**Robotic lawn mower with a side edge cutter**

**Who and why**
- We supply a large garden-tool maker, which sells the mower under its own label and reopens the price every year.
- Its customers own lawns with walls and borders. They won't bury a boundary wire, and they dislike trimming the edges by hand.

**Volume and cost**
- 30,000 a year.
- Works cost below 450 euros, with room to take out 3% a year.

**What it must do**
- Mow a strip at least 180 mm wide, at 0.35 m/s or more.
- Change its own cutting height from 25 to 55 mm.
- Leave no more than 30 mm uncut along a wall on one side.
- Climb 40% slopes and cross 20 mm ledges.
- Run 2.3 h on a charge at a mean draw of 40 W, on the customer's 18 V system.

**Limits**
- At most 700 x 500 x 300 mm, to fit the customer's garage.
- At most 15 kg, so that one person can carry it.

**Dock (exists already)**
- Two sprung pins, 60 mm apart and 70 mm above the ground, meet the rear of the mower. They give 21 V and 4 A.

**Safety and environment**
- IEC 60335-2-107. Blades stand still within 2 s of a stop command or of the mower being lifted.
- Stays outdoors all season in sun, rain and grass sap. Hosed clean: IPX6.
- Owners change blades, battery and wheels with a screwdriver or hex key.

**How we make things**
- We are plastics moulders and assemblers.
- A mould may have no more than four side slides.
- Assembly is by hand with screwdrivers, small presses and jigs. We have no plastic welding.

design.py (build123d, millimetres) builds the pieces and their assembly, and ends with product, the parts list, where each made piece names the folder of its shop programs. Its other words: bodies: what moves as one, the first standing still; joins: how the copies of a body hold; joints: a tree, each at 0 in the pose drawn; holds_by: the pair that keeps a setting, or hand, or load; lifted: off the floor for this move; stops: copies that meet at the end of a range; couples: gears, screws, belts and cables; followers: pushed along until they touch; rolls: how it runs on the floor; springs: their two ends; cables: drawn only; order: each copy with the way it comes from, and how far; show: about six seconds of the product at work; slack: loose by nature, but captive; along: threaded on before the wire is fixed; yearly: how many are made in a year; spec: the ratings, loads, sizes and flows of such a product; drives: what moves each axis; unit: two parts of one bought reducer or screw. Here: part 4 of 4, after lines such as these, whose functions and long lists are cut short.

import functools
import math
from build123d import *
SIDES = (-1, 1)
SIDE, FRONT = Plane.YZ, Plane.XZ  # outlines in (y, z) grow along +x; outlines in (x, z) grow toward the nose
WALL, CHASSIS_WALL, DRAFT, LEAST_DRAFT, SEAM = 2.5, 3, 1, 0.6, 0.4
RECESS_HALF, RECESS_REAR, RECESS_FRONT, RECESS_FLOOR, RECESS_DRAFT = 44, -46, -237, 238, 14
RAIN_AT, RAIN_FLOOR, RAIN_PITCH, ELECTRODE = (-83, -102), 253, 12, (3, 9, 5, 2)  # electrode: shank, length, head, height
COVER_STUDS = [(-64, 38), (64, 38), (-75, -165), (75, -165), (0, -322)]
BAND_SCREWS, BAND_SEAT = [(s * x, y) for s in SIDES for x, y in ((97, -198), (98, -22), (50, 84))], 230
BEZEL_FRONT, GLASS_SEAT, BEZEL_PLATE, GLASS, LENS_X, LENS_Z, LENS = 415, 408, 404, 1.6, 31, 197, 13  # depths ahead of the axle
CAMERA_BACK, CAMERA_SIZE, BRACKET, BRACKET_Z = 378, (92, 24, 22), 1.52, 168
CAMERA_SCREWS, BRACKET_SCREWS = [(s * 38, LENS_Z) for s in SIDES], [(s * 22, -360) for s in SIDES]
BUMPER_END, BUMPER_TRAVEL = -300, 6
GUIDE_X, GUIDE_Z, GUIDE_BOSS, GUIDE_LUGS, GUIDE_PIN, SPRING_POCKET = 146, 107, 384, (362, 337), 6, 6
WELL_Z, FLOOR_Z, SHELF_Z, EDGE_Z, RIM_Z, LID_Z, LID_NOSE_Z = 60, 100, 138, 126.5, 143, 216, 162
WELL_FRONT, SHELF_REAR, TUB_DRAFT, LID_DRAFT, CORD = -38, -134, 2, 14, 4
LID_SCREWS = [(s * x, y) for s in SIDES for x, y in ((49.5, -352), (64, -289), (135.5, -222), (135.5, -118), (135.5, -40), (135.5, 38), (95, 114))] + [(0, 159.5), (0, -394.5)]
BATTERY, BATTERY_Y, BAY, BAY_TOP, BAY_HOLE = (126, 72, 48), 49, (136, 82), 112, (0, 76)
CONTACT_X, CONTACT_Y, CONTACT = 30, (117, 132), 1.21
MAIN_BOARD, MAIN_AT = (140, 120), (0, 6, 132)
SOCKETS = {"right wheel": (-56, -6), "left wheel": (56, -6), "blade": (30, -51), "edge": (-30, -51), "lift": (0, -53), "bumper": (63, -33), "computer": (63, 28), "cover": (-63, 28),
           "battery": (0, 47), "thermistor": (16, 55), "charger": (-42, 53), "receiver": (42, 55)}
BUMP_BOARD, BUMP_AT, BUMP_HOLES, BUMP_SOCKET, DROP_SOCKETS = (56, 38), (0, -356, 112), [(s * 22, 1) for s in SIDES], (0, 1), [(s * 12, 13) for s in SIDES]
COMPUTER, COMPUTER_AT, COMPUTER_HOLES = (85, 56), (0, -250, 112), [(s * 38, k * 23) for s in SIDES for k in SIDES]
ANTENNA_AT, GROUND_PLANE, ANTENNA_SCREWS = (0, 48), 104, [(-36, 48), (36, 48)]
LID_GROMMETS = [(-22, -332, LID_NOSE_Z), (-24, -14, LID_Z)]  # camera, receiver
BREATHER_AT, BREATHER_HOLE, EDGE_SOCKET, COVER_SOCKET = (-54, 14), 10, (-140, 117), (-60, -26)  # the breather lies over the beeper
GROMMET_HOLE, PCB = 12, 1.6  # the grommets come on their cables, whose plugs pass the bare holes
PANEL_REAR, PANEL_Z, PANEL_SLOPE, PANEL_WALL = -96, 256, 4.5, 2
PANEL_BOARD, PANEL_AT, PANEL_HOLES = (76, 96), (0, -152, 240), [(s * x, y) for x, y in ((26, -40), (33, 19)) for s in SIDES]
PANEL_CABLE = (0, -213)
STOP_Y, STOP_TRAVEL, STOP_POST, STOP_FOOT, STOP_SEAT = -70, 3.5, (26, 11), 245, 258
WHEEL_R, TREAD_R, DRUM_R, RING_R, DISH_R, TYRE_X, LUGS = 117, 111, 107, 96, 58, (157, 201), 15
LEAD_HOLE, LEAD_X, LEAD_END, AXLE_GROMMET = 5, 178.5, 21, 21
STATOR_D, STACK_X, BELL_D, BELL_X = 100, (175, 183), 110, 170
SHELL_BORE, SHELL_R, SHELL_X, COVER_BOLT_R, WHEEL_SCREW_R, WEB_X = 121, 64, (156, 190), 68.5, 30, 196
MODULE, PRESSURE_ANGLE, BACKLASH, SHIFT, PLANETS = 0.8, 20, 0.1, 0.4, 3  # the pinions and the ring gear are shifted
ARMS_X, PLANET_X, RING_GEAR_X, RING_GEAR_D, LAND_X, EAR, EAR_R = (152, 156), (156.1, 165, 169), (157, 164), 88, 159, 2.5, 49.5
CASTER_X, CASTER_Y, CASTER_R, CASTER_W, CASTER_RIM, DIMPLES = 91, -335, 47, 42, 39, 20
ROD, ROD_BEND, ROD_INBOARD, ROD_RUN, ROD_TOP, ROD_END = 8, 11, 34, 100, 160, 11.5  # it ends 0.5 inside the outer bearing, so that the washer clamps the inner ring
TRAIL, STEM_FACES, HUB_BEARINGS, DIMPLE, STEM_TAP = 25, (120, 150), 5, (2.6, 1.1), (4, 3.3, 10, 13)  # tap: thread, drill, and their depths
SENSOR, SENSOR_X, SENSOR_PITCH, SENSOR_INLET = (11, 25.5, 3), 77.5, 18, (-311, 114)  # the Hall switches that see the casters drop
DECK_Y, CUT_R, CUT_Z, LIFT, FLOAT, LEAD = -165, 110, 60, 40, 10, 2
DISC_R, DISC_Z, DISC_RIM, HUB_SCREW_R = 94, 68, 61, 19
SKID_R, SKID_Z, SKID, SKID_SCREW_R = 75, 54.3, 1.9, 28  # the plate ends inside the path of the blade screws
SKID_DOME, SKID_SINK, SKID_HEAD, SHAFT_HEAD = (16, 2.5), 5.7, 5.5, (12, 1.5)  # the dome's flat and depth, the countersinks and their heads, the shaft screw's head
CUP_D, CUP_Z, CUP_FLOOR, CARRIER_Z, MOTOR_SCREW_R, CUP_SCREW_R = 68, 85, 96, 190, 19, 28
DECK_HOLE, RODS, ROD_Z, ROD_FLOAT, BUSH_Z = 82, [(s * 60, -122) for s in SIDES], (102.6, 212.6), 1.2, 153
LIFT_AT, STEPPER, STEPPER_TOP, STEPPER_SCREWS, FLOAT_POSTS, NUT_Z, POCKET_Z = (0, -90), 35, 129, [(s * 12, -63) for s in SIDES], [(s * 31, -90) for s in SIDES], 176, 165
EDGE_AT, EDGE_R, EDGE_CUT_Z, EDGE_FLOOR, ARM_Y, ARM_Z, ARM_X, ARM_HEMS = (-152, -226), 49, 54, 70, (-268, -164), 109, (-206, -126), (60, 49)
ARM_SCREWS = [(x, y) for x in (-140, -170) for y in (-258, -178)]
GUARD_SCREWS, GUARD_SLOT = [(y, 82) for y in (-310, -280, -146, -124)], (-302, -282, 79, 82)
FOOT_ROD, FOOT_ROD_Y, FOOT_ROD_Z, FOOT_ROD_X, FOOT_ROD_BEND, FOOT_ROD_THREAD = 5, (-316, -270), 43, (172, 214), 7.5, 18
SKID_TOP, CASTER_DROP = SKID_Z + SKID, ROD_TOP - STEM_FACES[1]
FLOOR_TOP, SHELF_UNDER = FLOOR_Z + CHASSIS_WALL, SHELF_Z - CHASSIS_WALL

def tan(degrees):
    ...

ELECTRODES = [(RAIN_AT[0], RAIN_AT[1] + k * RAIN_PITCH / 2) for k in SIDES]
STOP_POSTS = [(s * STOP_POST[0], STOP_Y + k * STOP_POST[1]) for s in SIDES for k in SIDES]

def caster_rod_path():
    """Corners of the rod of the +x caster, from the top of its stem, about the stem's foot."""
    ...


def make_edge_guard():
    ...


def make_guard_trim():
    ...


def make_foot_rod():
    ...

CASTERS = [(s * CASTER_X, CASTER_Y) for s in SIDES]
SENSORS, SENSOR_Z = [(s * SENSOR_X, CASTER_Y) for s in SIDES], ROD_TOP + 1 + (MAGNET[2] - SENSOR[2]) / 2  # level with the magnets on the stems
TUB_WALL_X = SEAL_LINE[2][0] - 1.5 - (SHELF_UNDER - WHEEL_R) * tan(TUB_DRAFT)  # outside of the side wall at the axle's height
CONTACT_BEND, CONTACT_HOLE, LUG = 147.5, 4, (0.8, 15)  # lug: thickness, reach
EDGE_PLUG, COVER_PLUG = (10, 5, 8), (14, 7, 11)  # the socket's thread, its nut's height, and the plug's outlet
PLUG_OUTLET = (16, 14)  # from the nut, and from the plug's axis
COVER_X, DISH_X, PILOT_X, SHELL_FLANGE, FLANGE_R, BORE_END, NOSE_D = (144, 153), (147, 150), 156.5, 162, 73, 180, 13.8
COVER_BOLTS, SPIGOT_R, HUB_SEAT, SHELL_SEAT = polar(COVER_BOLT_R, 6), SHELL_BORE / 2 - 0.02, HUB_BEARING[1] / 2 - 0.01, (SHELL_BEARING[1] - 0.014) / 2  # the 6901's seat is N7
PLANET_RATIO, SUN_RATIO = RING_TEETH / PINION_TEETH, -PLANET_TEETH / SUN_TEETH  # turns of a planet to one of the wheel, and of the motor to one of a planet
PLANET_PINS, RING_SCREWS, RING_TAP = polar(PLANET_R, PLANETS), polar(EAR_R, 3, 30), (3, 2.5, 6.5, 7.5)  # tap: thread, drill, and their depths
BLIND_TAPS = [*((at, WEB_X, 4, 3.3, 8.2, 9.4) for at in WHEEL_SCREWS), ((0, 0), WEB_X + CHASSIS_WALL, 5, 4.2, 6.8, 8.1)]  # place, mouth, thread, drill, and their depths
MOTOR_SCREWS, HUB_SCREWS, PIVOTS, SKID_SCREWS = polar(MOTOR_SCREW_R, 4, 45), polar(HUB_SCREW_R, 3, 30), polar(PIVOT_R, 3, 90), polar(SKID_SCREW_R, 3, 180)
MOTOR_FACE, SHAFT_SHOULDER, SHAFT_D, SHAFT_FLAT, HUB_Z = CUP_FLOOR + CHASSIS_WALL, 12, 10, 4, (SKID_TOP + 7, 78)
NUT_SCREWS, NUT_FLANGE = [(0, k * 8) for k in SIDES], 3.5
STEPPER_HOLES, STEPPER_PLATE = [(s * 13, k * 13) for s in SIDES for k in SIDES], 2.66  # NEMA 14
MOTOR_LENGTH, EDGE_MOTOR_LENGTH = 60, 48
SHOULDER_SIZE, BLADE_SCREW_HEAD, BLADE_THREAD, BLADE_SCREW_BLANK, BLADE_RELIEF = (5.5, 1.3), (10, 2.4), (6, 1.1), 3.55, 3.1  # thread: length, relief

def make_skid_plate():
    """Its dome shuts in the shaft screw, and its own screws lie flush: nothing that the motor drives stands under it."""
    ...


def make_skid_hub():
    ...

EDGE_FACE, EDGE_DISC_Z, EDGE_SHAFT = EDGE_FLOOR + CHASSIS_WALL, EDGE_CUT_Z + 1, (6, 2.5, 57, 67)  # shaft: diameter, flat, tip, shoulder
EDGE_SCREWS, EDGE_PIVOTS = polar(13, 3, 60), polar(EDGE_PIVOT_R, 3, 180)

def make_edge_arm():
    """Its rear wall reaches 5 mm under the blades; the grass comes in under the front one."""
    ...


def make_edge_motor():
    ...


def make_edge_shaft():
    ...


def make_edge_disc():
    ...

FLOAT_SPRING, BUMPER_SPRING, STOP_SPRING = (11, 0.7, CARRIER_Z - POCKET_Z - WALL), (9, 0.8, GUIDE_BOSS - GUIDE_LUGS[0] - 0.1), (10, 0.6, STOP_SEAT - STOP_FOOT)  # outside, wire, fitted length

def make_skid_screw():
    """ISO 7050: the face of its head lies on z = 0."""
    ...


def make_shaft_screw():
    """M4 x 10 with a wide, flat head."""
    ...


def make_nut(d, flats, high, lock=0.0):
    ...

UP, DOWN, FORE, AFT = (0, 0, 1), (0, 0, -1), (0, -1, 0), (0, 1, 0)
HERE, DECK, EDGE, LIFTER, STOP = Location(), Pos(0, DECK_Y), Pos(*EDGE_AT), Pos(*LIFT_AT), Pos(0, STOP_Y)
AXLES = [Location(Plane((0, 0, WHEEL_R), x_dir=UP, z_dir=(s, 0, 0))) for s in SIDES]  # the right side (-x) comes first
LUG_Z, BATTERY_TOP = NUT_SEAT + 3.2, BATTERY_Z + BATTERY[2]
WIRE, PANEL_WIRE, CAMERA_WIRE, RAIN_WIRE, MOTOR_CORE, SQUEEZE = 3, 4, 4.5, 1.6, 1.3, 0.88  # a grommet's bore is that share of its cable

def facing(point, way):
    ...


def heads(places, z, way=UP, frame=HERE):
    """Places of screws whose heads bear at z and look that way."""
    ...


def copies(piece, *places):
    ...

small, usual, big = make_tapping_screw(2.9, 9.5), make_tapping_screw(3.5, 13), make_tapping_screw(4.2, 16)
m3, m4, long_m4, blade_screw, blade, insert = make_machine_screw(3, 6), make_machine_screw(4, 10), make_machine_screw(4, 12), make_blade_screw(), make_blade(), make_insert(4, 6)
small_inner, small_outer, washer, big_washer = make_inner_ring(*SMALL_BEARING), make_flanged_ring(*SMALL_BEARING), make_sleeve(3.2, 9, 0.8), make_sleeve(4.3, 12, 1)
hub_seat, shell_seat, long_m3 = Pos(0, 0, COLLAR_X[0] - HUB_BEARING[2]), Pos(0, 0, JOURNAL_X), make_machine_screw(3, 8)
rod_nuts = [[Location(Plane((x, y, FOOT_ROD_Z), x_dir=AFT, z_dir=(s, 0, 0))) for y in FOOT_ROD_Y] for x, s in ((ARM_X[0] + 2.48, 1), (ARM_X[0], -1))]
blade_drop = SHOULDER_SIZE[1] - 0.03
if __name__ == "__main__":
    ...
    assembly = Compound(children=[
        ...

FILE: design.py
        *copies(blade, *([frame * Pos(x, y, z - blade_drop) * Rot(0, 0, math.degrees(math.atan2(y, x))) for x, y in pivots] for frame, pivots, z in ((DECK, PIVOTS, DISC_RIM), (EDGE, EDGE_PIVOTS, EDGE_DISC_Z)))),  # Blade
        DECK * Pos(0, 0, SKID_Z) * make_skid_plate(),  # Skid plate-1
        DECK * Pos(0, 0, SKID_TOP) * make_skid_hub(),  # Skid hub-1
        DECK * Pos(0, 0, SKID_TOP) * small_inner,  # Skid bearing 2RS inner ring-1
        DECK * Pos(0, 0, SKID_TOP) * small_outer,  # Skid bearing 2RS outer ring-1
        *copies(make_skid_screw(), heads(SKID_SCREWS, SKID_Z + (SKID_SINK - SKID_HEAD) / 2, DOWN, DECK)),  # Skid screw
        DECK * facing((0, 0, SKID_TOP), DOWN) * make_shaft_screw(),  # Shaft screw, thread lock-1
        HERE * make_edge_arm(),  # Edge arm-1
        *copies(big, heads(ARM_SCREWS, ARM_Z - CHASSIS_WALL, DOWN)),  # Edge arm screw
        EDGE * make_edge_motor(),  # Edge motor-1
        EDGE * make_edge_shaft(),  # Edge motor shaft-1
        *copies(long_m3, heads(EDGE_SCREWS, EDGE_FLOOR, DOWN, EDGE), heads([(0, 0)], EDGE_DISC_Z, DOWN, EDGE)),  # Edge screw, thread lock
        EDGE * make_edge_disc(),  # Edge disc-1
        HERE * make_edge_guard(),  # Edge guard-1
        HERE * make_guard_trim(),  # Guard trim-1
        HERE * make_foot_rod(),  # Guard rod-1
        *copies(make_nut(FOOT_ROD, 8, 4.7), rod_nuts[0]),  # Guard rod nut
        *copies(make_nut(FOOT_ROD, 8, 4.7, 1.5), rod_nuts[1]),  # Guard rod lock nut
        *copies(usual, heads(GUARD_SCREWS, ARM_X[0] + 2.92, UP, SIDE.location)),  # Guard screw
    ])


# ---------------------------------------------------------------- product

DARK, BLACK, GLOSS, SILVER, RED = "#3b3a3e plastic", "#1c1c1e plastic", "#111113 paint", "#96959a paint", "#c8262b plastic"
HANDS, STAINLESS, RUBBER = ("right", "left"), {"material": "stainless steel 304", "finish": "stainless steel"}, {"material": "rubber EPDM", "finish": "black rubber"}


def made(name, material, finish, **more):
    return {name: {"folder": name.partition(",")[0].lower().replace(" ", "_"), "material": material, "finish": finish, **more}}


def bought(what, *names, **more):
    return {name: {"bought": what, **more} for name in names}


def each(name, last, first=1):
    return [f"{name}-{k}" for k in range(first, last + 1)]


def share(name, count, k):
    """The copies of the right (k = 1) or left (k = 2) side."""
    return each(name, k * count, (k - 1) * count + 1)


def thread(d, pitch, start, end, male=False):
    return {"male": male, "d": d, "pitch": pitch, "from": list(start), "to": list(end)}


def tapped(places, d, pitch, z0, z1):
    return [thread(d, pitch, (*at, z0), (*at, z1)) for at in places]


def put(names, way=UP, travel=60):
    return {"put": [names] if isinstance(names, str) else names, "from": list(way), "travel": travel}


def group(name, first, *steps):
    return {"group": name, "steps": [{"put": [first] if isinstance(first, str) else first}, *steps]}


def rings(name, k):
    return [f"{name} bearing 2RS {part} ring-{k}" for part in ("inner", "outer")]


def rod_threads(side):
    end = caster_rod_path()[-1]
    return [thread(STEM_TAP[0], 0.7, (0, 0, ROD_TOP), (0, 0, ROD_TOP - STEM_TAP[2])), thread(STEM_TAP[0], 0.7, (side * end[0], *end[1:]), (side * (end[0] - STEM_TAP[2]), *end[1:]))]


def cable(d, corners, finish="black rubber", moving=0):
    """A cable through its corners, with bends of over three diameters. Its first moving corners ride on the deck."""
    points, through = [Vector(*c) for c in corners], []
    for k, point in enumerate(points):
        u, v = ((points[min(i + 1, len(points) - 1)] - points[max(i, 0)]).normalized() for i in (min(max(k - 1, 0), len(points) - 2), min(k, len(points) - 2)))
        reach = (3 * d + 0.3) * tan(u.get_angle(v) / 2)
        for at, way in ((point - u * reach, u), (point + v * reach, v))[: 1 + (reach > 0.01)]:
            through.append(["deck" if k < moving else "chassis", [round(c, 1) for c in at], [round(c, 3) for c in way]])
    return {"d": d, "finish": finish, "through": through}


def down_to(socket, z, shift=0):
    """The last two corners of a cable that comes down on a socket of the main board."""
    x, y = MAIN_AT[0] + SOCKETS[socket][0] + shift, MAIN_AT[1] + SOCKETS[socket][1]
    return [(x, y, z), (x, y, MAIN_AT[2] + PCB + 4)]


def through_lid(k, high, low):
    x, y, _ = LID_GROMMETS[k]
    return [(x, y, high), (x, y, low)]


def from_cover_plug(aside, up, x):
    """The first two corners of a branch of the cover's harness."""
    y, z = COVER_SOCKET[1] + aside, LID_Z + COVER_PLUG[1] + PLUG_OUTLET[0] + up
    return [(COVER_SOCKET[0] + PLUG_OUTLET[1], y, z), (x, y, z)]


def sensor_cable(side, socket):
    """Down through the shelf, in through the tub's wall, and down on the bumper board."""
    (y, z), level, (x, end) = SENSOR_INLET, SENSOR_Z + SENSOR[2] / 2, socket
    outside = [(side * SENSOR_X, *at) for at in ((CASTER_Y + SENSOR[1] / 2, level), (y, level), (y, z))]
    return cable(WIRE, [*outside, (x, y, z), (x, y, 142), (x, BUMP_AT[1] + end, 142), (x, BUMP_AT[1] + end, BUMP_AT[2] + 5)])


def wheel_steps(k):
    out, back = (SIDES[k - 1], 0, 0), (-SIDES[k - 1], 0, 0)
    return [
        group(f"hub shell {k}", f"Hub shell-{k}", put(rings("Shell", k), back, 40)),
        group(f"hub cover {k}", f"Hub cover-{k}", put(f"Hub seal-{k}", back, 10), put(rings("Hub", k), out, 12), put(f"Hub O-ring-{k}", out, 10)),
        group(f"planet carrier {k}", f"Planet carrier-{k}", put(share("Planet pin", PLANETS, k), back, 20)),
        group(f"hub motor {k}", f"Axle-{k}", put(f"Lead grommet-{k}", UP, 12), put(f"@planet carrier {k}", out, 40), put(f"@hub cover {k}", back, 85),
              put(f"Ring gear-{k}", out, 35), put(share("Ring gear screw, thread lock", 3, k), out, 15), put(share("Planet gear", PLANETS, k), out, 35),
              {"put": share("Planet clip", PLANETS, k), "path": [[0, 0, -6], [SIDES[k - 1] * 10, 0, 0]]}, put([f"Wheel motor stator-{k}", f"Wheel motor rotor-{k}"], out, 30), put(f"Axle cable gland-{k}", back, 25),
              put(f"@hub shell {k}", out, 40), put(share("Hub cover screw, thread lock", 6, k), back, 15), put(f"Axle grommet-{k}", back, 50)),
        put(share("Axle clamp insert", 4, k), UP, 30), put(f"@hub motor {k}", out, 70), put(f"Axle clamp-{k}", UP, 30), put(share("Axle clamp screw, thread lock", 4, k), UP, 30),
        put(f"Stem bush-{2 * k - 1}", DOWN, 15), put(f"Stem bush-{2 * k}", UP, 20), put(f"Cable grommet-{k}", out, 12), put(f"Lift sensor-{k}", UP, 15), put(share("Sensor screw", 2, k), UP, 15),
        group(f"caster rod {k}", f"{HANDS[k - 1].title()} caster rod-1", put(f"Caster collar-{k}", UP, 55), put(f"Collar screw, thread lock-{k}", out, 10), put(f"Caster collar-{k + 2}", out, 50), put(f"Collar screw, thread lock-{k + 2}", DOWN, 10)),
        put(f"@caster rod {k}", DOWN, 70), put(f"Stem washer-{k}", UP, 15), put(f"Stem magnet-{k}", UP, 15), put(f"Stem screw, thread lock-{k}", UP, 20)]


def tread_steps(k):
    out, back = (SIDES[k - 1], 0, 0), (-SIDES[k - 1], 0, 0)
    return [
        group(f"caster wheel {k}", f"Caster hub-{k}", put(f"Caster tyre-{k}", out, 45), put(rings("Caster", 2 * k - 1), back, 20), put(f"Caster spacer-{k}", out, 30), put(rings("Caster", 2 * k), out, 20)),
        put(f"@caster wheel {k}", out, 45), put(f"Caster washer-{k}", out, 15), put(f"Caster screw, thread lock-{k}", out, 20),
        group(f"wheel {k}", f"Wheel rim-{k}", put(f"Tyre-{k}", out, 50)), put(f"@wheel {k}", out, 50), put(share("Wheel screw, thread lock", 4, k), out, 20),
        put(f"Wheel cap-{k}", out, 20), put(f"Cap wave washer-{k}", out, 15), put(f"Cap screw-{k}", out, 25), put(f"Cap plug-{k}", out, 12)]


RAISED = (0, -math.sin(math.radians(PANEL_SLOPE)), math.cos(math.radians(PANEL_SLOPE)))
SOCKET_OUT, SOCKET_IN = ((s, 0, s * tan(TUB_DRAFT)) for s in SIDES)
EDGE_LEAD_X, SHEATH_END = -TUB_WALL_X - EDGE_PLUG[1] - PLUG_OUTLET[0], LEAD_X - 5
BLADE_PINS = [(x, DECK_Y + y, CUT_Z) for x, y in PIVOTS] + [(EDGE_AT[0] + x, EDGE_AT[1] + y, EDGE_CUT_Z) for x, y in EDGE_PIVOTS]
WHEEL_MOTOR = "flat outer-rotor BLDC motor 110 x 16, 24 slots, 28 poles, 18 V, 0.3 N m, 700 rpm, with Hall sensors, ball bearings and a hardened 24-tooth pinion"
LIFT_UNIT = "NEMA 14 stepper motor with magnetic encoder and Tr8x2 lead screw and nut, 0.14 N m"
BLADE_MOTOR, EDGE_MOTOR = "sealed BLDC motor 57 x 60, 18 V 60 W, with Hall sensors and two ball bearings", "sealed BLDC motor 42 x 48, 18 V 25 W, with Hall sensors and two ball bearings"
STOP_SWITCH = "sealed M12 push switch, IP67, two normally closed contacts that open at 1 mm of its 4 mm travel"

product = {
    "name": "Robotic lawn mower with edge cutter",
    "yearly": 30000,
    "pieces": {
        **made("Chassis tub", "PA6-GF30", BLACK), **made("Chassis lid", "PA6-GF30", BLACK), **made("Battery hatch", "PA6-GF30", BLACK), **made("Hatch gasket", "foam", "black rubber"),
        **made("Top cover", "ASA", DARK), **made("Rear surround", "ASA", SILVER), **made("Nose shell", "ASA", SILVER), **made("Nose strip", "ABS", "chrome"), **made("Bumper", "PP", DARK),
        **made("Tail shell", "ASA", DARK), **made("Right wheel arch", "ASA", DARK), **made("Left wheel arch", "ASA", DARK), **made("Right skirt", "PP-GF30", DARK), **made("Left skirt", "PP-GF30", DARK),
        **made("Camera fascia", "PC-ABS", BLACK), **made("Camera bezel", "PC-ABS", BLACK), **made("Right insert", "PC-ABS", BLACK), **made("Left insert", "PC-ABS", BLACK),
        **made("Right trim", "ABS", "chrome"), **made("Left trim", "ABS", "chrome"), **made("Camera bracket", "aluminium 5052-H32", "aluminium"), **made("Ground plane", "galvanised steel DX51D", "zinc steel"),
        **made("Control panel", "PC", BLACK), **made("Display window", "PC", "clear"), **made("Key", "silicone", "#4a4a4e plastic"), **made("Stop button", "ASA", RED), **made("Rain electrode", "stainless steel 316", "stainless steel"),
        **made("Charging contact", "brass C260", "nickel"), **made("Main board", "FR4", "green"), **made("Panel board", "FR4", "green"), **made("Bumper board", "FR4", "green"),
        **made("Stop spring", "stainless steel 304", "stainless steel"), **made("Bumper spring", "stainless steel 304", "stainless steel"), **made("Float spring", "stainless steel 304", "stainless steel"),
        **made("Axle", "stainless steel 303", "stainless steel"), **made("Axle clamp", "structural steel S355", "zinc steel"),
        **made("Hub shell", "aluminium A380", "aluminium", threads=tapped(COVER_BOLTS, 4, 0.7, SHELL_X[0], SHELL_FLANGE) + [thread(d, {4: 0.7, 5: 0.8}[d], (*at, z), (*at, z - length)) for at, z, d, _, length, _ in BLIND_TAPS]),
        **made("Hub cover", "aluminium A380", "aluminium", threads=tapped(RING_SCREWS, RING_TAP[0], 0.5, LAND_X, LAND_X - RING_TAP[2])),
        **made("Planet carrier", "sintered steel", "steel"), **made("Planet gear", "sintered steel", "steel"), **made("Ring gear", "sintered steel", "steel"),
        **made("Wheel rim", "PP-GF30", "#8e8d92 plastic"), **made("Tyre", "rubber EPDM", "black rubber"), **made("Wheel cap", "ASA", DARK), **made("Cap plug", "TPE", BLACK),
        **made("Right caster rod", "stainless steel 304", "stainless steel", threads=rod_threads(-1)), **made("Left caster rod", "stainless steel 304", "stainless steel", threads=rod_threads(1)),
        **made("Caster hub", "PP-GF30", BLACK), **made("Caster tyre", "rubber EPDM", "black rubber"),
        **made("Motor carrier", "PBT-GF30", BLACK), **made("Lift slider", "acetal (POM)", "white plastic"), **made("Lift motor plate", "galvanised steel DX51D", "zinc steel"),
        **made("Bellows", "rubber EPDM", "black rubber"), **made("Blade guard", "PP", BLACK), **made("Disc hub", "aluminium A380", "aluminium"), **made("Cutting disc", "PA6-GF30", BLACK),
        **made("Blade", "stainless steel 420", "stainless steel"), **made("Blade screw, thread lock", "bolt steel 23MnB4", "zinc steel", threads=[thread(4, 0.7, (0, 0, -BLADE_THREAD[0]), (0, 0, -BLADE_THREAD[1]), True)]),
        **made("Skid plate", "aluminium 5052-H32", "aluminium"), **made("Skid hub", "PBT-GF30", BLACK),
        **made("Edge arm", "PA6-GF30", BLACK), **made("Edge disc", "PA6-GF30", BLACK), **made("Edge guard", "ASA", DARK), **made("Guard trim", "ASA", RED),
        **made("Guard rod", "stainless steel 304", "stainless steel", threads=[thread(FOOT_ROD, 0.8, (-FOOT_ROD_X[1], y, FOOT_ROD_Z), (FOOT_ROD_THREAD - FOOT_ROD_X[1], y, FOOT_ROD_Z), True) for y in FOOT_ROD_Y]),
        **bought("TAPPING 3.5x13", *(f"{name} screw" for name in "Lid Hatch Receiver Bracket Fascia Insert Surround Nose Tail Arch Skirt".split()), "Lift plate screw", "Blade guard screw", **STAINLESS),
        **bought("TAPPING 3.5x13", "Guard screw", finish="black zinc flake"),
        **bought("TAPPING 2.9x9.5", *(f"{name} screw" for name in "Board Panel Stop Float Sensor".split()), **STAINLESS), **bought("TAPPING 4.2x16", "Edge arm screw", **STAINLESS),
        **bought("ISO7045 M4x10", "Magnet screw", "Hub cover screw, thread lock", "Wheel screw, thread lock", "Disc screw, thread lock", "Blade motor screw, thread lock", "Caster screw, thread lock", **STAINLESS),
        **bought("wafer-head socket screw M4x10, head 12 x 1.5", "Shaft screw, thread lock", threads=[thread(4, 0.7, (0, 0, 0), (0, 0, -10), True)], **STAINLESS),
        **bought("countersunk tapping screw ISO 7050 2.9x9.5", "Skid screw", threads=[thread(2.9, -1.1, (0, 0, -1.3), (0, 0, -9.5), True)], **STAINLESS),
        **bought("ISO7045 M4x12", "Axle clamp screw, thread lock", "Stem screw, thread lock", **STAINLESS), **bought("ISO7045 M5x8", "Cap screw", **STAINLESS),
        **bought("ISO7045 M3x6", "Camera screw", "Lift motor screw", "Slider screw", **STAINLESS), **bought("ISO7045 M3x8", "Edge screw, thread lock", "Ring gear screw, thread lock", **STAINLESS),
        **bought("STUD M4x16", "Contact stud", **STAINLESS), **bought("crimped ring terminal M4, 1.5 mm2", "Contact lug", material="copper", finish="nickel"), **bought("DIN137 M5", "Cap wave washer", **STAINLESS),
        **bought("ORING 4x1.5", "Contact O-ring"), **bought("ORING 10x1.5", "Socket O-ring"), **bought("ORING 124x1.5", "Hub O-ring"), **bought("ORING 47x1.5", "Motor O-ring"), **bought("ORING 14x1.5", "Cover socket O-ring"),
        **bought("ball stud 8 mm with thread-forming shank 3.5 x 12", "Cover ball stud", threads=[thread(3.5, -1.3, (0, 0, 0), (0, 0, -12), True)], **STAINLESS), **bought("rubber ball socket 14 x 12 for an 8 mm ball", "Ball socket", **RUBBER),
        **bought("sealed 8-pin rear-mount panel socket M10x0.75, IP67, 5 A", "Edge socket", finish=BLACK, grams=6, threads=[thread(10, 0.75, (0, 0, EDGE_PLUG[1] + 1), (0, 0, -2), True)]),
        **bought("sealed 14-pin rear-mount panel socket M14x1, IP67, 2 A", "Cover socket", finish=BLACK, grams=12, threads=[thread(14, 1, (0, 0, COVER_PLUG[1] + 1), (0, 0, -2), True)]),
        **bought("sealed 8-pin angled push-pull plug, IP67, 5 A", "Edge plug", finish=BLACK, grams=8), **bought("sealed 14-pin angled push-pull plug, IP67, 2 A", "Cover plug", finish=BLACK, grams=14),
        **bought("XT60I plug, 30 A, with a signal pin for the thermistor", "Battery plug", finish="yellow plastic", grams=5),
        **bought("sealed flange-mount Hall switch 25.5 x 11 x 3, unipolar, 3.3 V, open collector, with lead", "Lift sensor", finish=BLACK, grams=4),
        **bought("ISO4032 M4", "Contact nut"), **bought("ISO4032 M5", "Guard rod nut", **STAINLESS), **bought("ISO7040 M5", "Guard rod lock nut", **STAINLESS),
        **bought("ISO4035 M10x0.75", "Socket nut"), **bought("ISO4035 M14x1", "Cover socket nut"), **bought("ISO4035 M12x1", "Switch nut"),  # thin nuts of that form with a fine thread, sold with the sockets and the switch
        **bought("INSERT M4x6", "Blade insert", "Magnet insert"), **bought("INSERT M4x8", "Axle clamp insert"), **bought("INSERT M5x10", "Bumper insert"),
        **bought("neodymium ring magnet 12 x 4.5 x 4, N42, epoxy coated", "Bumper magnet", "Stem magnet", finish="black paint", grams=3),
        **bought("flanged ball bearing F608-2RS, 8 x 22 x 7", *(f"{name} bearing 2RS {part} ring" for name in ("Caster", "Skid") for part in ("inner", "outer")), material="stainless steel 420", finish="stainless steel"),
        **bought("flanged dry plain bush 8 x 10 x 10, flange 15 x 1", "Stem bush", material="acetal (POM)", finish="dark grey plastic"),
        **bought("BEARING 6902", "Hub bearing 2RS inner ring", "Hub bearing 2RS outer ring"), **bought("BEARING 6901", "Shell bearing 2RS inner ring", "Shell bearing 2RS outer ring"),
        **bought("hardened and ground headed pin 4 x 17, grooved for an E-clip", "Planet pin", material="bearing steel 100Cr6", finish="steel"), **bought("DIN6799 3.2", "Planet clip"),
        **bought("washer DIN 9021 M3", "Stop washer", "Float washer", **STAINLESS), **bought("washer DIN 9021 M4", "Stem washer", "Blade motor washer", "Caster washer", **STAINLESS),
        **bought("shoulder screw ISO 7379 6 x 50 M5", "Bumper guide screw", threads=[thread(5, 0.8, (0, 0, 0), (0, 0, -9.5), True)], **STAINLESS),
        **bought("shaft collar DIN 705 A8", "Caster collar", threads=[thread(4, 0.7, (8, 0, 4), (4, 0, 4))], **STAINLESS),
        **bought("set screw ISO 4028 M4x6, dog point", "Collar screw, thread lock", threads=[thread(4, 0.7, (0, 0, 0), (0, 0, -4.6), True)], **STAINLESS),
        **bought("spacer 8.2 x 12 x 10", "Caster spacer", **STAINLESS),
        **bought("hardened and ground shaft 8 h6 x 110", "Guide rod", material="stainless steel 420", finish="stainless steel"), **bought("linear ball bushing LM8S, 8 x 15 x 17, without wipers", "Guide bush", finish="steel", grams=11),
        **bought("stepless ear clamp 75 x 6", "Upper bellows clamp", **STAINLESS),
        **bought("radial lip seal 15 x 24 x 5", "Hub seal", material="rubber NBR", finish="black rubber"), **bought("silicone cord 4 mm, joined to a ring", "Rim seal", material="silicone", finish="#d8d8d8 plastic"),
        **bought("sealing grommet 12 x 3 for a 3 mm cable", "Cable grommet", **RUBBER), **bought("sealing grommet 12 x 2.5 for a 4 mm cable", "Panel grommet", **RUBBER),
        **bought("sealing grommet 12 x 3 for a 4.5 mm cable", "Camera grommet", **RUBBER), **bought("rubber sleeve 5 x 3.6", "Lead grommet", **RUBBER),
        **bought("cable sealing insert 7 x 4", "Axle cable gland", **RUBBER), **bought("acrylic foam tape 0.8 x 9", "Strip tape", material="foam", finish="dark grey plastic"),
        **bought("grommet 21 x 3, bore 15", "Axle grommet", **RUBBER), **bought("snap-in PTFE membrane vent 10 mm", "Breather", material="PA6", finish=BLACK, grams=2),
        **bought("foam pad 100 x 40 x 4, self-adhesive", "Battery pad", material="foam", finish="dark grey plastic"),
        **bought("closed-cell foam ring 13 x 20 x 3, self-adhesive", "Lens gasket", material="foam", finish="black rubber"),
        **bought("lithium-ion battery pack 18 V 6 Ah 108 Wh, 30 A peak, with protection board, fuse and thermistor", "Battery", finish="#2060c0 plastic", grams=850),
        **bought("vision computer module 5 V 7 W with Wi-Fi, Bluetooth and heat sink", "Vision computer", finish="black anodised aluminium", grams=130),
        **bought("sealed stereo camera module, 62 mm base, 5 V 1 W", "Stereo camera", finish=GLOSS, grams=90, threads=tapped([(x, 0) for x, _ in CAMERA_SCREWS], 3, 0.5, 0, 8)),
        **bought("sealed RTK GNSS receiver with patch antenna, 5 V 0.6 W", "RTK receiver", finish="white plastic", grams=80), **bought("LCD module 2.4 inch, I2C, 3.3 V", "Display", finish="#30343a plastic", grams=16),
        **bought("toughened glass window 1.6 mm, anti-reflective", "Camera window", material="glass", finish="clear"),
        **bought(STOP_SWITCH, "Stop switch", finish=BLACK, grams=7, threads=[thread(12, 1, (0, 0, 0), (0, 0, -10), True)]), **bought(STOP_SWITCH, "Stop switch plunger", finish=BLACK, grams=1),
        **bought(WHEEL_MOTOR, "Wheel motor stator", finish="copper", grams=350), **bought(WHEEL_MOTOR, "Wheel motor rotor", finish="nickel", grams=255),
        **bought(LIFT_UNIT, "Lift motor", finish="black anodised aluminium", grams=140, threads=tapped(STEPPER_HOLES, 3, 0.5, STEPPER_TOP, STEPPER_TOP - 6)),
        **bought(LIFT_UNIT, "Lead screw", finish="stainless steel", grams=45), **bought(LIFT_UNIT, "Lead nut", finish="brass", grams=12, threads=tapped(NUT_SCREWS, 3, 0.5, NUT_FLANGE, 0)),
        **bought(BLADE_MOTOR, "Blade motor", finish="aluminium", grams=570, threads=tapped(MOTOR_SCREWS, 4, 0.7, MOTOR_FACE, MOTOR_FACE + 8)),
        **bought(BLADE_MOTOR, "Blade motor shaft", finish="steel", grams=50, threads=tapped([(0, 0)], 4, 0.7, SKID_TOP + 0.3, SKID_TOP + 11)),
        **bought(EDGE_MOTOR, "Edge motor", finish="aluminium", grams=285, threads=tapped(EDGE_SCREWS, 3, 0.5, EDGE_FACE, EDGE_FACE + 8)),
        **bought(EDGE_MOTOR, "Edge motor shaft", finish="steel", grams=13, threads=tapped([(0, 0)], 3, 0.5, EDGE_SHAFT[2], EDGE_SHAFT[2] + 8)),
    },
    "bodies": {
        "chassis": ["Chassis tub-1"],
        **{f"{hand} wheel": [f"{name}-{k}" for name in ("Ring gear", "Hub shell", "Hub cover", "Hub seal", "Hub O-ring", "Hub bearing 2RS outer ring", "Shell bearing 2RS outer ring", "Wheel rim", "Tyre", "Wheel cap", "Cap wave washer", "Cap screw", "Cap plug")]
           + share("Ring gear screw, thread lock", 3, k) + share("Hub cover screw, thread lock", 6, k) + share("Wheel screw, thread lock", 4, k) for k, hand in enumerate(HANDS, 1)},
        **{f"{hand} rotor": [f"Wheel motor rotor-{k}"] for k, hand in enumerate(HANDS, 1)},
        **{f"{hand} planet {n}": [name] for k, hand in enumerate(HANDS, 1) for n, name in enumerate(share("Planet gear", PLANETS, k), 1)},
        **{f"{hand} caster": [f"{hand.title()} caster rod-1", *(f"{name}-{k}" for name in ("Stem washer", "Stem magnet", "Stem screw, thread lock", "Caster spacer", "Caster washer", "Caster screw, thread lock")),
                                *(f"{name}-{n}" for name in ("Caster collar", "Collar screw, thread lock") for n in (k, k + 2)), *share("Caster bearing 2RS inner ring", 2, k)]
           for k, hand in enumerate(HANDS, 1)},
        **{f"{hand} caster wheel": [f"Caster hub-{k}", f"Caster tyre-{k}", *share("Caster bearing 2RS outer ring", 2, k)] for k, hand in enumerate(HANDS, 1)},
        "lead screw": ["Lead screw-1"],
        "slider": ["Lift slider-1", "Lead nut-1", *each("Slider screw", 2), *each("Float spring", 2)],
        "deck": ["Motor carrier-1", "Blade motor-1", "Motor O-ring-1", "Blade guard-1", "Upper bellows clamp-1", *each("Guide bush", 4), *each("Float washer", 2), *each("Float screw", 2),
                 *each("Blade motor screw, thread lock", 4), *each("Blade motor washer", 4), *each("Blade guard screw", 4)],
        "disc": ["Blade motor shaft-1", "Disc hub-1", "Cutting disc-1", "Skid bearing 2RS inner ring-1", "Shaft screw, thread lock-1", *each("Disc screw, thread lock", 3), *each("Blade insert", 3), *each("Blade screw, thread lock", 3)],
        "skid": ["Skid plate-1", "Skid hub-1", "Skid bearing 2RS outer ring-1", *each("Skid screw", 3)],
        "edge disc": ["Edge motor shaft-1", "Edge disc-1", "Edge screw, thread lock-4", *each("Blade insert", 6, 4), *each("Blade screw, thread lock", 6, 4)],
        **{f"blade {k}": [f"Blade-{k}"] for k in range(1, 7)},
        "bumper": ["Bumper-1", *each("Bumper insert", 2), *each("Bumper guide screw", 2), *each("Magnet insert", 2), *each("Bumper magnet", 2), *each("Magnet screw", 2)],
        "stop button": ["Stop button-1", *each("Stop washer", 4), *each("Stop screw", 4)],
        "plunger": ["Stop switch plunger-1"],
    },

    "joins": [
        *([a + "-1", b + "-1", "glue"] for a, b in (("Strip tape", "Chassis tub"), ("Nose strip", "Strip tape"), ("Camera bezel", "Camera fascia"), ("Camera window", "Camera bezel"), ("Right insert", "Camera fascia"), ("Left insert", "Camera fascia"),
                                                    ("Right trim", "Right insert"), ("Left trim", "Left insert"),
                                                    ("Control panel", "Top cover"), ("Display window", "Control panel"), ("Guard trim", "Edge guard"), ("Battery pad", "Chassis tub"))),
        ["Bellows-1", "Chassis tub-1", "press"], ["Guide rod-1", "Chassis tub-1", "press"], *([name, "Stereo camera-1", "glue"] for name in each("Lens gasket", 2)),
        *(join for k in range(1, len(COVER_STUDS) + 1) for join in ([f"Ball socket-{k}", "Chassis lid-1", "glue"], [f"Cover ball stud-{k}", f"Ball socket-{k}", "snap"])),
        ["Edge plug-1", "Edge socket-1", "press"], ["Cover plug-1", "Cover socket-1", "press"], ["Battery plug-1", "Battery-1", "press"],  # plugged in, and the first two latch
        ["Skid bearing 2RS outer ring-1", "Skid hub-1", "press"],
        *([f"Contact stud-{k}", f"Charging contact-{(k + 1) // 2}", "press"] for k in range(1, 5)),  # flush-head studs, clinched into the sheet
        ["Breather-1", "Chassis lid-1", "snap"], ["Display-1", "Panel board-1", "solder"],
        *([name, "Motor carrier-1", "glue"] for name in each("Guide bush", 4)),  # bonded on a jig that lines them up
        *([f"Blade insert-{k}", "Cutting disc-1" if k < 4 else "Edge disc-1", "press"] for k in range(1, 7)),  # these, the bumper's and the tub's inserts are knurled and melted in
        *(join for k in (1, 2) for join in (
            *([f"{name}-{k}", f"Axle-{k}", "press"] for name in ("Wheel motor stator", "Planet carrier", "Axle cable gland", "Lead grommet")), [f"Hub seal-{k}", f"Hub cover-{k}", "press"],
            *([name, f"Planet carrier-{k}", "press"] for name in share("Planet pin", PLANETS, k)),
            [f"Hub bearing 2RS outer ring-{k}", f"Hub cover-{k}", "press"], [f"Shell bearing 2RS outer ring-{k}", f"Hub shell-{k}", "press"],
            *([f"{name} bearing 2RS inner ring-{k}", f"Axle-{k}", "press"] for name in ("Hub", "Shell")),  # a push fit against its shoulder
            [f"Tyre-{k}", f"Wheel rim-{k}", "press"], [f"Cap plug-{k}", f"Wheel cap-{k}", "press"],
            *([name, "Chassis tub-1", "press"] for name in (*share("Stem bush", 2, k), *share("Axle clamp insert", 4, k))), [f"Caster tyre-{k}", f"Caster hub-{k}", "press"],
            *([name, f"Caster hub-{k}", "press"] for name in share("Caster bearing 2RS outer ring", 2, k)),
            [f"Bumper insert-{k}", "Bumper-1", "press"], [f"Magnet insert-{k}", "Bumper-1", "press"], [f"Rain electrode-{k}", "Top cover-1", "glue"])),
    ],
    "joints": [
        *({"name": f"{hand} wheel", "type": "hinge", "on": "chassis", "moves": f"{hand} wheel", "at": [s * sum(TYRE_X) / 2, 0, WHEEL_R], "axis": [1, 0, 0]} for s, hand in zip(SIDES, HANDS)),
        *({"name": f"{hand} rotor", "type": "hinge", "on": "chassis", "moves": f"{hand} rotor", "at": [s * BELL_X, 0, WHEEL_R], "axis": [1, 0, 0]} for s, hand in zip(SIDES, HANDS)),
        *({"name": f"{hand} planet {n}", "type": "hinge", "on": "chassis", "moves": f"{hand} planet {n}", "at": list((axle * Pos(*at, PLANET_X[1])).position), "axis": [1, 0, 0]}
          for axle, hand in zip(AXLES, HANDS) for n, at in enumerate(PLANET_PINS, 1)),
        *({"name": f"{hand} caster", "type": "turn-slide", "on": "chassis", "moves": f"{hand} caster", "at": [*at, SHELF_Z], "axis": UP, "range": [-CASTER_DROP, 0], "lifted": True, "holds_by": "load"} for at, hand in zip(CASTERS, HANDS)),
        *({"name": f"{hand} caster wheel", "type": "hinge", "on": f"{hand} caster", "moves": f"{hand} caster wheel", "at": [x, y + TRAIL, CASTER_R], "axis": [1, 0, 0]} for (x, y), hand in zip(CASTERS, HANDS)),
        {"name": "lift", "type": "slide", "on": "chassis", "moves": "slider", "at": [*LIFT_AT, NUT_Z], "axis": UP, "range": [-LIFT, 0]},
        {"name": "lead screw", "type": "hinge", "on": "chassis", "moves": "lead screw", "at": [*LIFT_AT, STEPPER_TOP], "axis": UP},
        {"name": "float", "type": "slide", "on": "slider", "moves": "deck", "at": [0, RODS[0][1], CARRIER_Z], "axis": UP, "range": [0, FLOAT], "holds_by": "load"},
        {"name": "disc", "type": "hinge", "on": "deck", "moves": "disc", "at": [0, DECK_Y, MOTOR_FACE], "axis": UP},
        {"name": "skid", "type": "hinge", "on": "disc", "moves": "skid", "at": [0, DECK_Y, SKID_TOP], "axis": UP},
        {"name": "edge disc", "type": "hinge", "on": "chassis", "moves": "edge disc", "at": [*EDGE_AT, EDGE_FACE], "axis": UP},
        *({"name": f"blade {k}", "type": "hinge", "on": "disc" if k < 4 else "edge disc", "moves": f"blade {k}", "at": at, "axis": UP, "slack": True} for k, at in enumerate(BLADE_PINS, 1)),
        {"name": "bumper", "type": "slide", "on": "chassis", "moves": "bumper", "at": [0, -GUIDE_LUGS[0], GUIDE_Z], "axis": AFT, "range": [0, BUMPER_TRAVEL]},  # hit at a corner, it swings 1.2 degrees in its slots
        {"name": "stop button", "type": "slide", "on": "chassis", "moves": "stop button", "at": [0, STOP_Y, RECESS_FLOOR], "axis": DOWN, "range": [0, STOP_TRAVEL]},
        {"name": "plunger", "type": "slide", "on": "chassis", "moves": "plunger", "at": [0, STOP_Y, RECESS_FLOOR], "axis": DOWN, "range": [0, STOP_TRAVEL]},
    ],
    "stops": [{"joint": joint, "at": at, "between": [a + "-1", b + "-1"]} for joint, at, a, b in (
        ("lift", 0, "Lead nut", "Chassis lid"), ("lift", -LIFT, "Motor carrier", "Chassis tub"), ("float", 0, "Motor carrier", "Lift slider"), ("float", FLOAT, "Float washer", "Lift slider"),
        ("bumper", 0, "Bumper guide screw", "Chassis tub"), ("bumper", BUMPER_TRAVEL, "Bumper", "Chassis tub"), ("stop button", 0, "Stop washer", "Top cover"), ("stop button", STOP_TRAVEL, "Stop button", "Top cover"))]
    + [{"joint": f"{hand} caster.slide", "at": at, "between": [f"{name}-{k}", f"Stem bush-{bush}"]} for k, hand in enumerate(HANDS, 1) for at, name, bush in ((0, "Caster collar", 2 * k - 1), (-CASTER_DROP, "Stem washer", 2 * k))],
    "couples": [
        {"follows": "lead screw", "drive": "lift", "ratio": -360 / LEAD, "between": ["Lead screw-1", "Lead nut-1"], "unit": True},
        *({"follows": f"{hand} planet {n}", "drive": f"{hand} wheel", "ratio": PLANET_RATIO, "between": [name, f"Ring gear-{k}"]} for k, hand in enumerate(HANDS, 1) for n, name in enumerate(share("Planet gear", PLANETS, k), 1)),
        *({"follows": f"{hand} rotor", "drive": f"{hand} planet 1", "ratio": SUN_RATIO, "between": [f"Wheel motor rotor-{k}", share("Planet gear", PLANETS, k)[0]]} for k, hand in enumerate(HANDS, 1)),
    ],
    "followers": [{"joint": "plunger", "between": ["Stop switch plunger-1", "Stop button-1"], "toward": -1}],
    "drives": [
        *({"joint": f"{hand} wheel", "by": [f"Wheel motor stator-{k}", f"Wheel motor rotor-{k}"], "rated": 4.5, "peak": 10, "speed": 210} for k, hand in enumerate(HANDS, 1)),
        {"joint": "lift", "by": ["Lift motor-1", "Lead screw-1"], "rated": 80, "peak": 120, "speed": 4},
        {"joint": "disc", "by": ["Blade motor-1", "Blade motor shaft-1"], "rated": 0.2, "peak": 0.4, "speed": 16800},
        {"joint": "edge disc", "by": ["Edge motor-1", "Edge motor shaft-1"], "rated": 0.06, "peak": 0.16, "speed": 24000},
    ],
    "rolls": {"along": FORE, "wheels": [[f"{hand} {name}", f"{tyre}-{k}"] for k, hand in enumerate(HANDS, 1) for name, tyre in (("wheel", "Tyre"), ("caster wheel", "Caster tyre"))]},
    "springs": [
        *({"copy": f"Float spring-{k}", "from": ["slider", [*at, POCKET_Z + WALL]], "to": ["deck", [*at, CARRIER_Z]]} for k, at in enumerate(FLOAT_POSTS, 1)),
        *({"copy": f"Bumper spring-{k}", "from": ["bumper", [s * GUIDE_X, -GUIDE_BOSS, GUIDE_Z]], "to": ["chassis", [s * GUIDE_X, BUMPER_SPRING[2] - GUIDE_BOSS, GUIDE_Z]]} for k, s in enumerate(SIDES, 1)),
        *({"copy": f"Stop spring-{k}", "from": ["chassis", [*at, STOP_FOOT]], "to": ["stop button", [*at, STOP_SEAT]]} for k, at in enumerate(STOP_POSTS, 1)),
        {"copy": "Bellows-1", "from": ["chassis", [0, DECK_Y, FLOOR_TOP]], "to": ["deck", [0, DECK_Y, CARRIER_Z]]},  # a seal that folds with the deck, and pushes with 2 N at most
    ],
    # Rails: battery 18 V (15 to 21 V), 2 A mean and 23 A with every driver at its limit: 2.5 mm2 leads, 30 A plugs, a 25 A fuse, and a shunt by which the controller holds the lasting draw under 12 A.
    #        The main switch behind them is a transistor: the power key or the dock turns it on, and the controller holds it. While it is off, only the shunt's monitor draws 0.05 mA.
    #        Cutter rail 18 V 13 A (blade, edge and lift drivers) through a second switch. Charger 21 V 4 A from the rear contacts through a diode and a switch, which the controller opens by the pack's thermistor and charge.
    #        5 V 3 A from the main board's step-down converter (computer, camera, receiver, the motors' Hall sensors); 3.3 V 0.3 A from its regulator (controller, inertial sensor for tilt, bumper board, lift sensors, panel).
    # Wheel motors and edge motor (limited to 4.7 A each) and blade motor (7.7 A): one three-phase driver each on the main board, which the controller commutates by the Hall sensors; phases and sensors share one cable and one keyed plug.
    #        The wheel motors (0.16 N m/A, 1 ohm) drive through 20:1 planetary gears, and take 1.6 A at the wheels' rated torque and 3.5 A at their peak.
    #        The edge motor's cable also unplugs outside the tub. No motor has a holding brake: the controller holds the wheels on a slope. Stopped, switched off or flat, their drivers short the windings on the motors' own voltage, which brakes the wheels through the gears.
    # Lift motor (0.8 A) and its encoder: the stepper driver and the controller, by the lift cable.
    # Stop switch and lift sensors: the switch's first contact, or both casters dropping by 6 mm for 0.15 s, clears a latch without the controller. That brakes all four motors at once and cuts the cutter rail 2 s later.
    #        The blade motor is braked by three transistors of its own, beside its driver.
    #        Only the start key sets the latch again. The controller reads the second contact and each lift sensor too, and stops the cutters if one caster stays down.
    # Bumper board (two linear Hall sensors: 2.5 mT at rest, 3.4 at the tripping point of 2 mm, 6.9 at the stop; it passes the lift sensors on) and RTK receiver: the controller, each by its own cable.
    #        Panel board (keys, and the display, whose backlight is the status light), stop switch and rain electrodes: the controller, by the cover's plug. Camera: the vision computer, which has a serial link to the controller.
    #        Loops in the leads let the top cover rise 100 mm and the lid 150 mm, so that they are plugged in the open.
    # The plugs on the boards and the sockets pushed onto the stop switch and the rain electrodes are part of the cables
    "cables": [
        *(cable(3.6, [(BAY_HOLE[0] + s * 3.6, BAY_HOLE[1], BATTERY_TOP + 12), (BAY_HOLE[0] + s * 3.6, BAY_HOLE[1], 200), *down_to("battery", 200, s * 3.6)], finish) for s, finish in zip(SIDES, ("red plastic", "black rubber"))),
        cable(RAIN_WIRE, [(*BAY_HOLE, BATTERY_TOP + 12), (*BAY_HOLE, 190), *down_to("thermistor", 190)]),
        *(cable(2.5, [(s * (CONTACT_X - LUG[1]), CONTACT_Y[1], LUG_Z + 2), (s * 5, CONTACT_Y[1], LUG_Z + 2), (s * 5, CONTACT_Y[1], 168), *down_to("charger", 168, s * 2)], finish) for s, finish in zip(SIDES, ("red plastic", "black rubber"))),
        *(cable(4, [(s * SHEATH_END, 0, WHEEL_R), (s * 71, 0, WHEEL_R), (s * 71, -66, WHEEL_R), (s * 71, -66, 162), *down_to(f"{hand} wheel", 162)]) for s, hand in zip(SIDES, HANDS)),
        *(cable(MOTOR_CORE, [(s * LEAD_X, 0, WHEEL_R + LEAD_END), (s * LEAD_X, 0, WHEEL_R), (s * SHEATH_END, 0, WHEEL_R)]) for s in SIDES),  # their cores, which leave the axle without the sheath
        cable(5, [(0, DECK_Y, MOTOR_FACE + MOTOR_LENGTH), (0, DECK_Y, 199), (90, DECK_Y, 199), (95, -70, 178), *down_to("blade", 178)], moving=3),
        cable(4, [(x, y, EDGE_SOCKET[1] - 0.7) for x, y in ((EDGE_AT[0] - 3, EDGE_AT[1] + 20.7), (EDGE_AT[0] - 3, -178), (EDGE_LEAD_X, -160), (EDGE_LEAD_X, EDGE_SOCKET[0] - PLUG_OUTLET[1]))]),
        cable(4, [(11 - TUB_WALL_X, *EDGE_SOCKET), (-98, *EDGE_SOCKET), (-98, -72, EDGE_SOCKET[1]), (-98, -72, 170), *down_to("edge", 170)]),
        cable(3, [(0, LIFT_AT[1] + STEPPER / 2, 112), (0, WELL_FRONT, 112), (-82, WELL_FRONT, 112), (-82, WELL_FRONT, 156), *down_to("lift", 156)]),
        cable(CAMERA_WIRE, [(LID_GROMMETS[0][0], -CAMERA_BACK, LENS_Z), *through_lid(0, LENS_Z, 141), *((x, y, 141) for x, y in ((-22, -275), (-110, -222), (-110, -155), (-78, -155), (-78, -210), (-38, COMPUTER_AT[1]))), (-38, COMPUTER_AT[1], COMPUTER_AT[2] + 9)]),
        cable(4, [(38, COMPUTER_AT[1], COMPUTER_AT[2] + 9), (38, COMPUTER_AT[1], 146), (110, -215, 146), (110, 36, 158), *down_to("computer", 158)]),
        cable(4, [(0, BUMP_AT[1] + BUMP_SOCKET[1], BUMP_AT[2] + 5), (0, BUMP_AT[1] + BUMP_SOCKET[1], 150), (20, -320, 150), (20, -262, 154), (100, -210, 154), (100, -27, 154), *down_to("bumper", 154)]),
        *(sensor_cable(s, socket) for s, socket in zip(SIDES, DROP_SOCKETS)),
        cable(WIRE, [(-12, ANTENNA_AT[1] - 27, 227), *through_lid(1, 227, 196), (78, LID_GROMMETS[1][1], 196), (78, 61, 196), *down_to("receiver", 196)]),
        cable(6, [(*COVER_SOCKET, LID_Z - 11), (*COVER_SOCKET, 185), (40, COVER_SOCKET[1], 185), (40, 34, 185), *down_to("cover", 185)]),
        cable(PANEL_WIRE, [*from_cover_plug(2, 2, 66), (62, -110, 222), (56, PANEL_CABLE[1], 220), (*PANEL_CABLE, 220), (*PANEL_CABLE, PANEL_AT[2])]),
        cable(0.8, [(*PANEL_CABLE, PANEL_AT[2]), (*PANEL_CABLE, PANEL_AT[2] + 3), (0, PANEL_AT[1] - PANEL_BOARD[1] / 2 + 2, PANEL_AT[2] + 3)]),  # its eight cores, laid flat
        cable(WIRE, [*from_cover_plug(-2, 2, 54), (54, STOP_Y, 227), (6, STOP_Y, 227)]),
        *(cable(RAIN_WIRE, [*from_cover_plug(-s, -2.5, 22 - s), (22 - s, RECESS_REAR, 222), (22 - s, at[1], 222), (*at, 222), (*at, RAIN_FLOOR - 9)]) for s, at in zip(SIDES, ELECTRODES)),
    ],
    "order": [
        {"put": ["Chassis tub-1"]}, put("Strip tape-1", FORE, 110), put("Nose strip-1", FORE, 110),
        group("socket", "Edge socket-1", put("Socket O-ring-1", SOCKET_OUT, 22)), put("@socket", SOCKET_IN, 20), put("Socket nut-1", SOCKET_OUT, 16),
        *(step for k in (1, 2) for step in (group(f"contact {k}", f"Charging contact-{k}", put(share("Contact stud", 2, k), DOWN, 20), put(share("Contact O-ring", 2, k), UP, 20)), put(f"@contact {k}", DOWN, 30))),
        put(each("Contact nut", 4), UP, 90), put(each("Contact lug", 2), UP, 90), put(each("Contact nut", 6, 5), UP, 90),
        *wheel_steps(1), *wheel_steps(2),
        put(["Main board-1", "Bumper board-1", "Vision computer-1"], UP, 50), put(each("Board screw", 11), UP, 45),
        group("lift", ["Lift motor-1", "Lead screw-1", "Lead nut-1"], put("Lift motor plate-1", UP, 80), put(each("Lift motor screw", 4), UP, 15), put("Lift slider-1", UP, 45), put(each("Slider screw", 2), UP, 25), put(each("Float spring", 2), UP, 30)),
        group("carrier", "Motor carrier-1", put(["Guide bush-1", "Guide bush-3"], DOWN, 25), put(["Guide bush-2", "Guide bush-4"], UP, 30), put("Motor O-ring-1", UP, 120), put(["Blade motor-1", "Blade motor shaft-1"], UP, 150),
              put(each("Blade motor washer", 4), DOWN, 20), put(each("Blade motor screw, thread lock", 4), DOWN, 25)),
        group("boot", "Bellows-1", put("Upper bellows clamp-1", UP, 12)), put("@boot", UP, 50),
        group("deck", "@carrier", put("@lift", DOWN, 60), put(each("Float washer", 2), DOWN, 10), put(each("Float screw", 2), DOWN, 15)),
        put("@deck", UP, 160), put(each("Lift plate screw", 2), UP, 20), put(each("Guide rod", 2), UP, 100), put("Blade guard-1", DOWN, 40), put(each("Blade guard screw", 4), DOWN, 30),
        put("Rim seal-1", UP, 20),
        *(group(f"{hand} insert", f"{hand.title()} insert-1", put(f"{hand.title()} trim-1", (s, 0, 0), 15)) for s, hand in zip(SIDES, HANDS)),
        group("face", "Camera bezel-1", put("Camera window-1", FORE, 10)), group("fascia", "Camera fascia-1", put("@face", FORE, 20), put("@right insert", (-1, 0, 0), 20), put("@left insert", (1, 0, 0), 20)),
        group("camera", "Camera bracket-1", put("Stereo camera-1", FORE, 20), put(each("Camera screw", 2), AFT, 15), put(each("Lens gasket", 2), FORE, 10), put("@fascia", FORE, 40), put(each("Fascia screw", 2), AFT, 20)),
        group("panel", "Control panel-1", put("Display window-1", RAISED, 10), put(each("Key", 3), DOWN, 25)), group("panel board", "Panel board-1", put("Display-1", UP, 10)),
        group("roof", "Top cover-1", put(each("Cover ball stud", len(COVER_STUDS)), DOWN, 20), put(each("Rain electrode", 2), UP, 20), put("Panel grommet-1", UP, 35), put("@panel board", UP, 35), put(each("Panel screw", 4), UP, 35), put("@panel", UP, 35),
              put(["Stop switch-1", "Stop switch plunger-1"], UP, 50), put("Switch nut-1", DOWN, 20), put(each("Stop spring", 4), UP, 35), put("Stop button-1", UP, 40), put(each("Stop washer", 4), DOWN, 10), put(each("Stop screw", 4), DOWN, 15)),
        group("cover socket", "Cover socket-1", put("Cover socket O-ring-1", UP, 24)),
        group("lid", "Chassis lid-1", put("@cover socket", DOWN, 22), put("Cover socket nut-1", UP, 18), put(["Cable grommet-3", "Camera grommet-1", "Breather-1", *each("Ball socket", len(COVER_STUDS))], UP, 15),
              put("Ground plane-1", UP, 40), put("RTK receiver-1", UP, 40), put(each("Receiver screw", 2), UP, 25), put(["Right wheel arch-1", "Left wheel arch-1"], UP, 90), put(each("Arch screw", 4), UP, 20),
              put("Rear surround-1", UP, 90), put(each("Surround screw", len(BAND_SCREWS)), UP, 45), put("@camera", UP, 70), put(each("Bracket screw", 2), UP, 20)),
        put("@lid", UP, 90), put(each("Lid screw", len(LID_SCREWS)), DOWN, 30),
        put(each("Insert screw", 4), UP, 20), put("Nose shell-1", FORE, 350), put(each("Nose screw", 6), DOWN, 60), put("Tail shell-1", AFT, 80), put(each("Tail screw", 4), UP, 40),
        put("Cover plug-1", UP, 12), put("@roof", UP, 80),
        group("bumper", "Bumper-1", put([*each("Bumper insert", 2), *each("Magnet insert", 2)], AFT, 15), put(each("Bumper magnet", 2), AFT, 10), put(each("Magnet screw", 2), AFT, 20), put(each("Bumper spring", 2), AFT, 25)),
        put("@bumper", FORE, 150), put(each("Bumper guide screw", 2), AFT, 62),
        put(["Right skirt-1", "Left skirt-1"], DOWN, 75), put(each("Skirt screw", 4), DOWN, 70),
        put("Battery pad-1", DOWN, 60), group("battery", "Battery-1", put("Battery plug-1", UP, 10)), put("@battery", DOWN, 65), put("Hatch gasket-1", DOWN, 10), put("Battery hatch-1", DOWN, 15), put(each("Hatch screw", 6), DOWN, 15),
        *tread_steps(1), *tread_steps(2),
        group("edge disc", "Edge disc-1", put(each("Blade insert", 6, 4), DOWN, 10), put(each("Blade", 6, 4), DOWN, 10), put(each("Blade screw, thread lock", 6, 4), DOWN, 12)),
        group("edge guard", "Edge guard-1", put("Guard trim-1", (-1, 0, 0), 25)),
        group("foot rod", "Guard rod-1", put(each("Guard rod nut", 2), (-1, 0, 0), 20)),
        group("edge cutter", "Edge arm-1", put(["Edge motor-1", "Edge motor shaft-1"], UP, 75), put(each("Edge screw, thread lock", 3), DOWN, 15), put("@foot rod", (1, 0, 0), 15), put(each("Guard rod lock nut", 2), (-1, 0, 0), 12),
              put("@edge guard", (-1, 0, 0), 12), put(each("Guard screw", 4), (1, 0, 0), 15)),
        put("@edge cutter", DOWN, 100), put(each("Edge arm screw", 4), DOWN, 60), put("Edge plug-1", SOCKET_OUT, 9), put("@edge disc", DOWN, 12), put("Edge screw, thread lock-4", DOWN, 15),
        group("disc", "Cutting disc-1", put(each("Blade insert", 3), DOWN, 10), put("Disc hub-1", UP, 15), put(each("Disc screw, thread lock", 3), DOWN, 15), put(each("Blade", 3), DOWN, 10), put(each("Blade screw, thread lock", 3), DOWN, 12)),
        group("skid", "Skid hub-1", put(rings("Skid", 1), DOWN, 12)),
        put("@disc", DOWN, 30), put("@skid", DOWN, 15), put("Shaft screw, thread lock-1", DOWN, 15), put("Skid plate-1", DOWN, 10), put(each("Skid screw", 3), DOWN, 15),
    ],
    "show": [
        {"move": {"lift": -30, "disc": -720, "edge disc": -1080}, "seconds": 1.5},
        {"move": {"roll": 700, "disc": -2880, "edge disc": -4320}, "seconds": 3, "steady": True},
        {"move": {"bumper": BUMPER_TRAVEL, "disc": -3060, "edge disc": -4590}, "seconds": 0.3},
        {"move": {"roll": 450, "bumper": 0, "lift": 0, "right caster.turn": 180, "left caster.turn": -180, "disc": -3600, "edge disc": -5400}, "seconds": 1.5},
    ],
    "spec": {"size": [437, 625, 270], "grams": 13600, "volts": 18, "watts": 40, "ip": 6, "run_hours": 2.3, "use": "outdoor"},
}
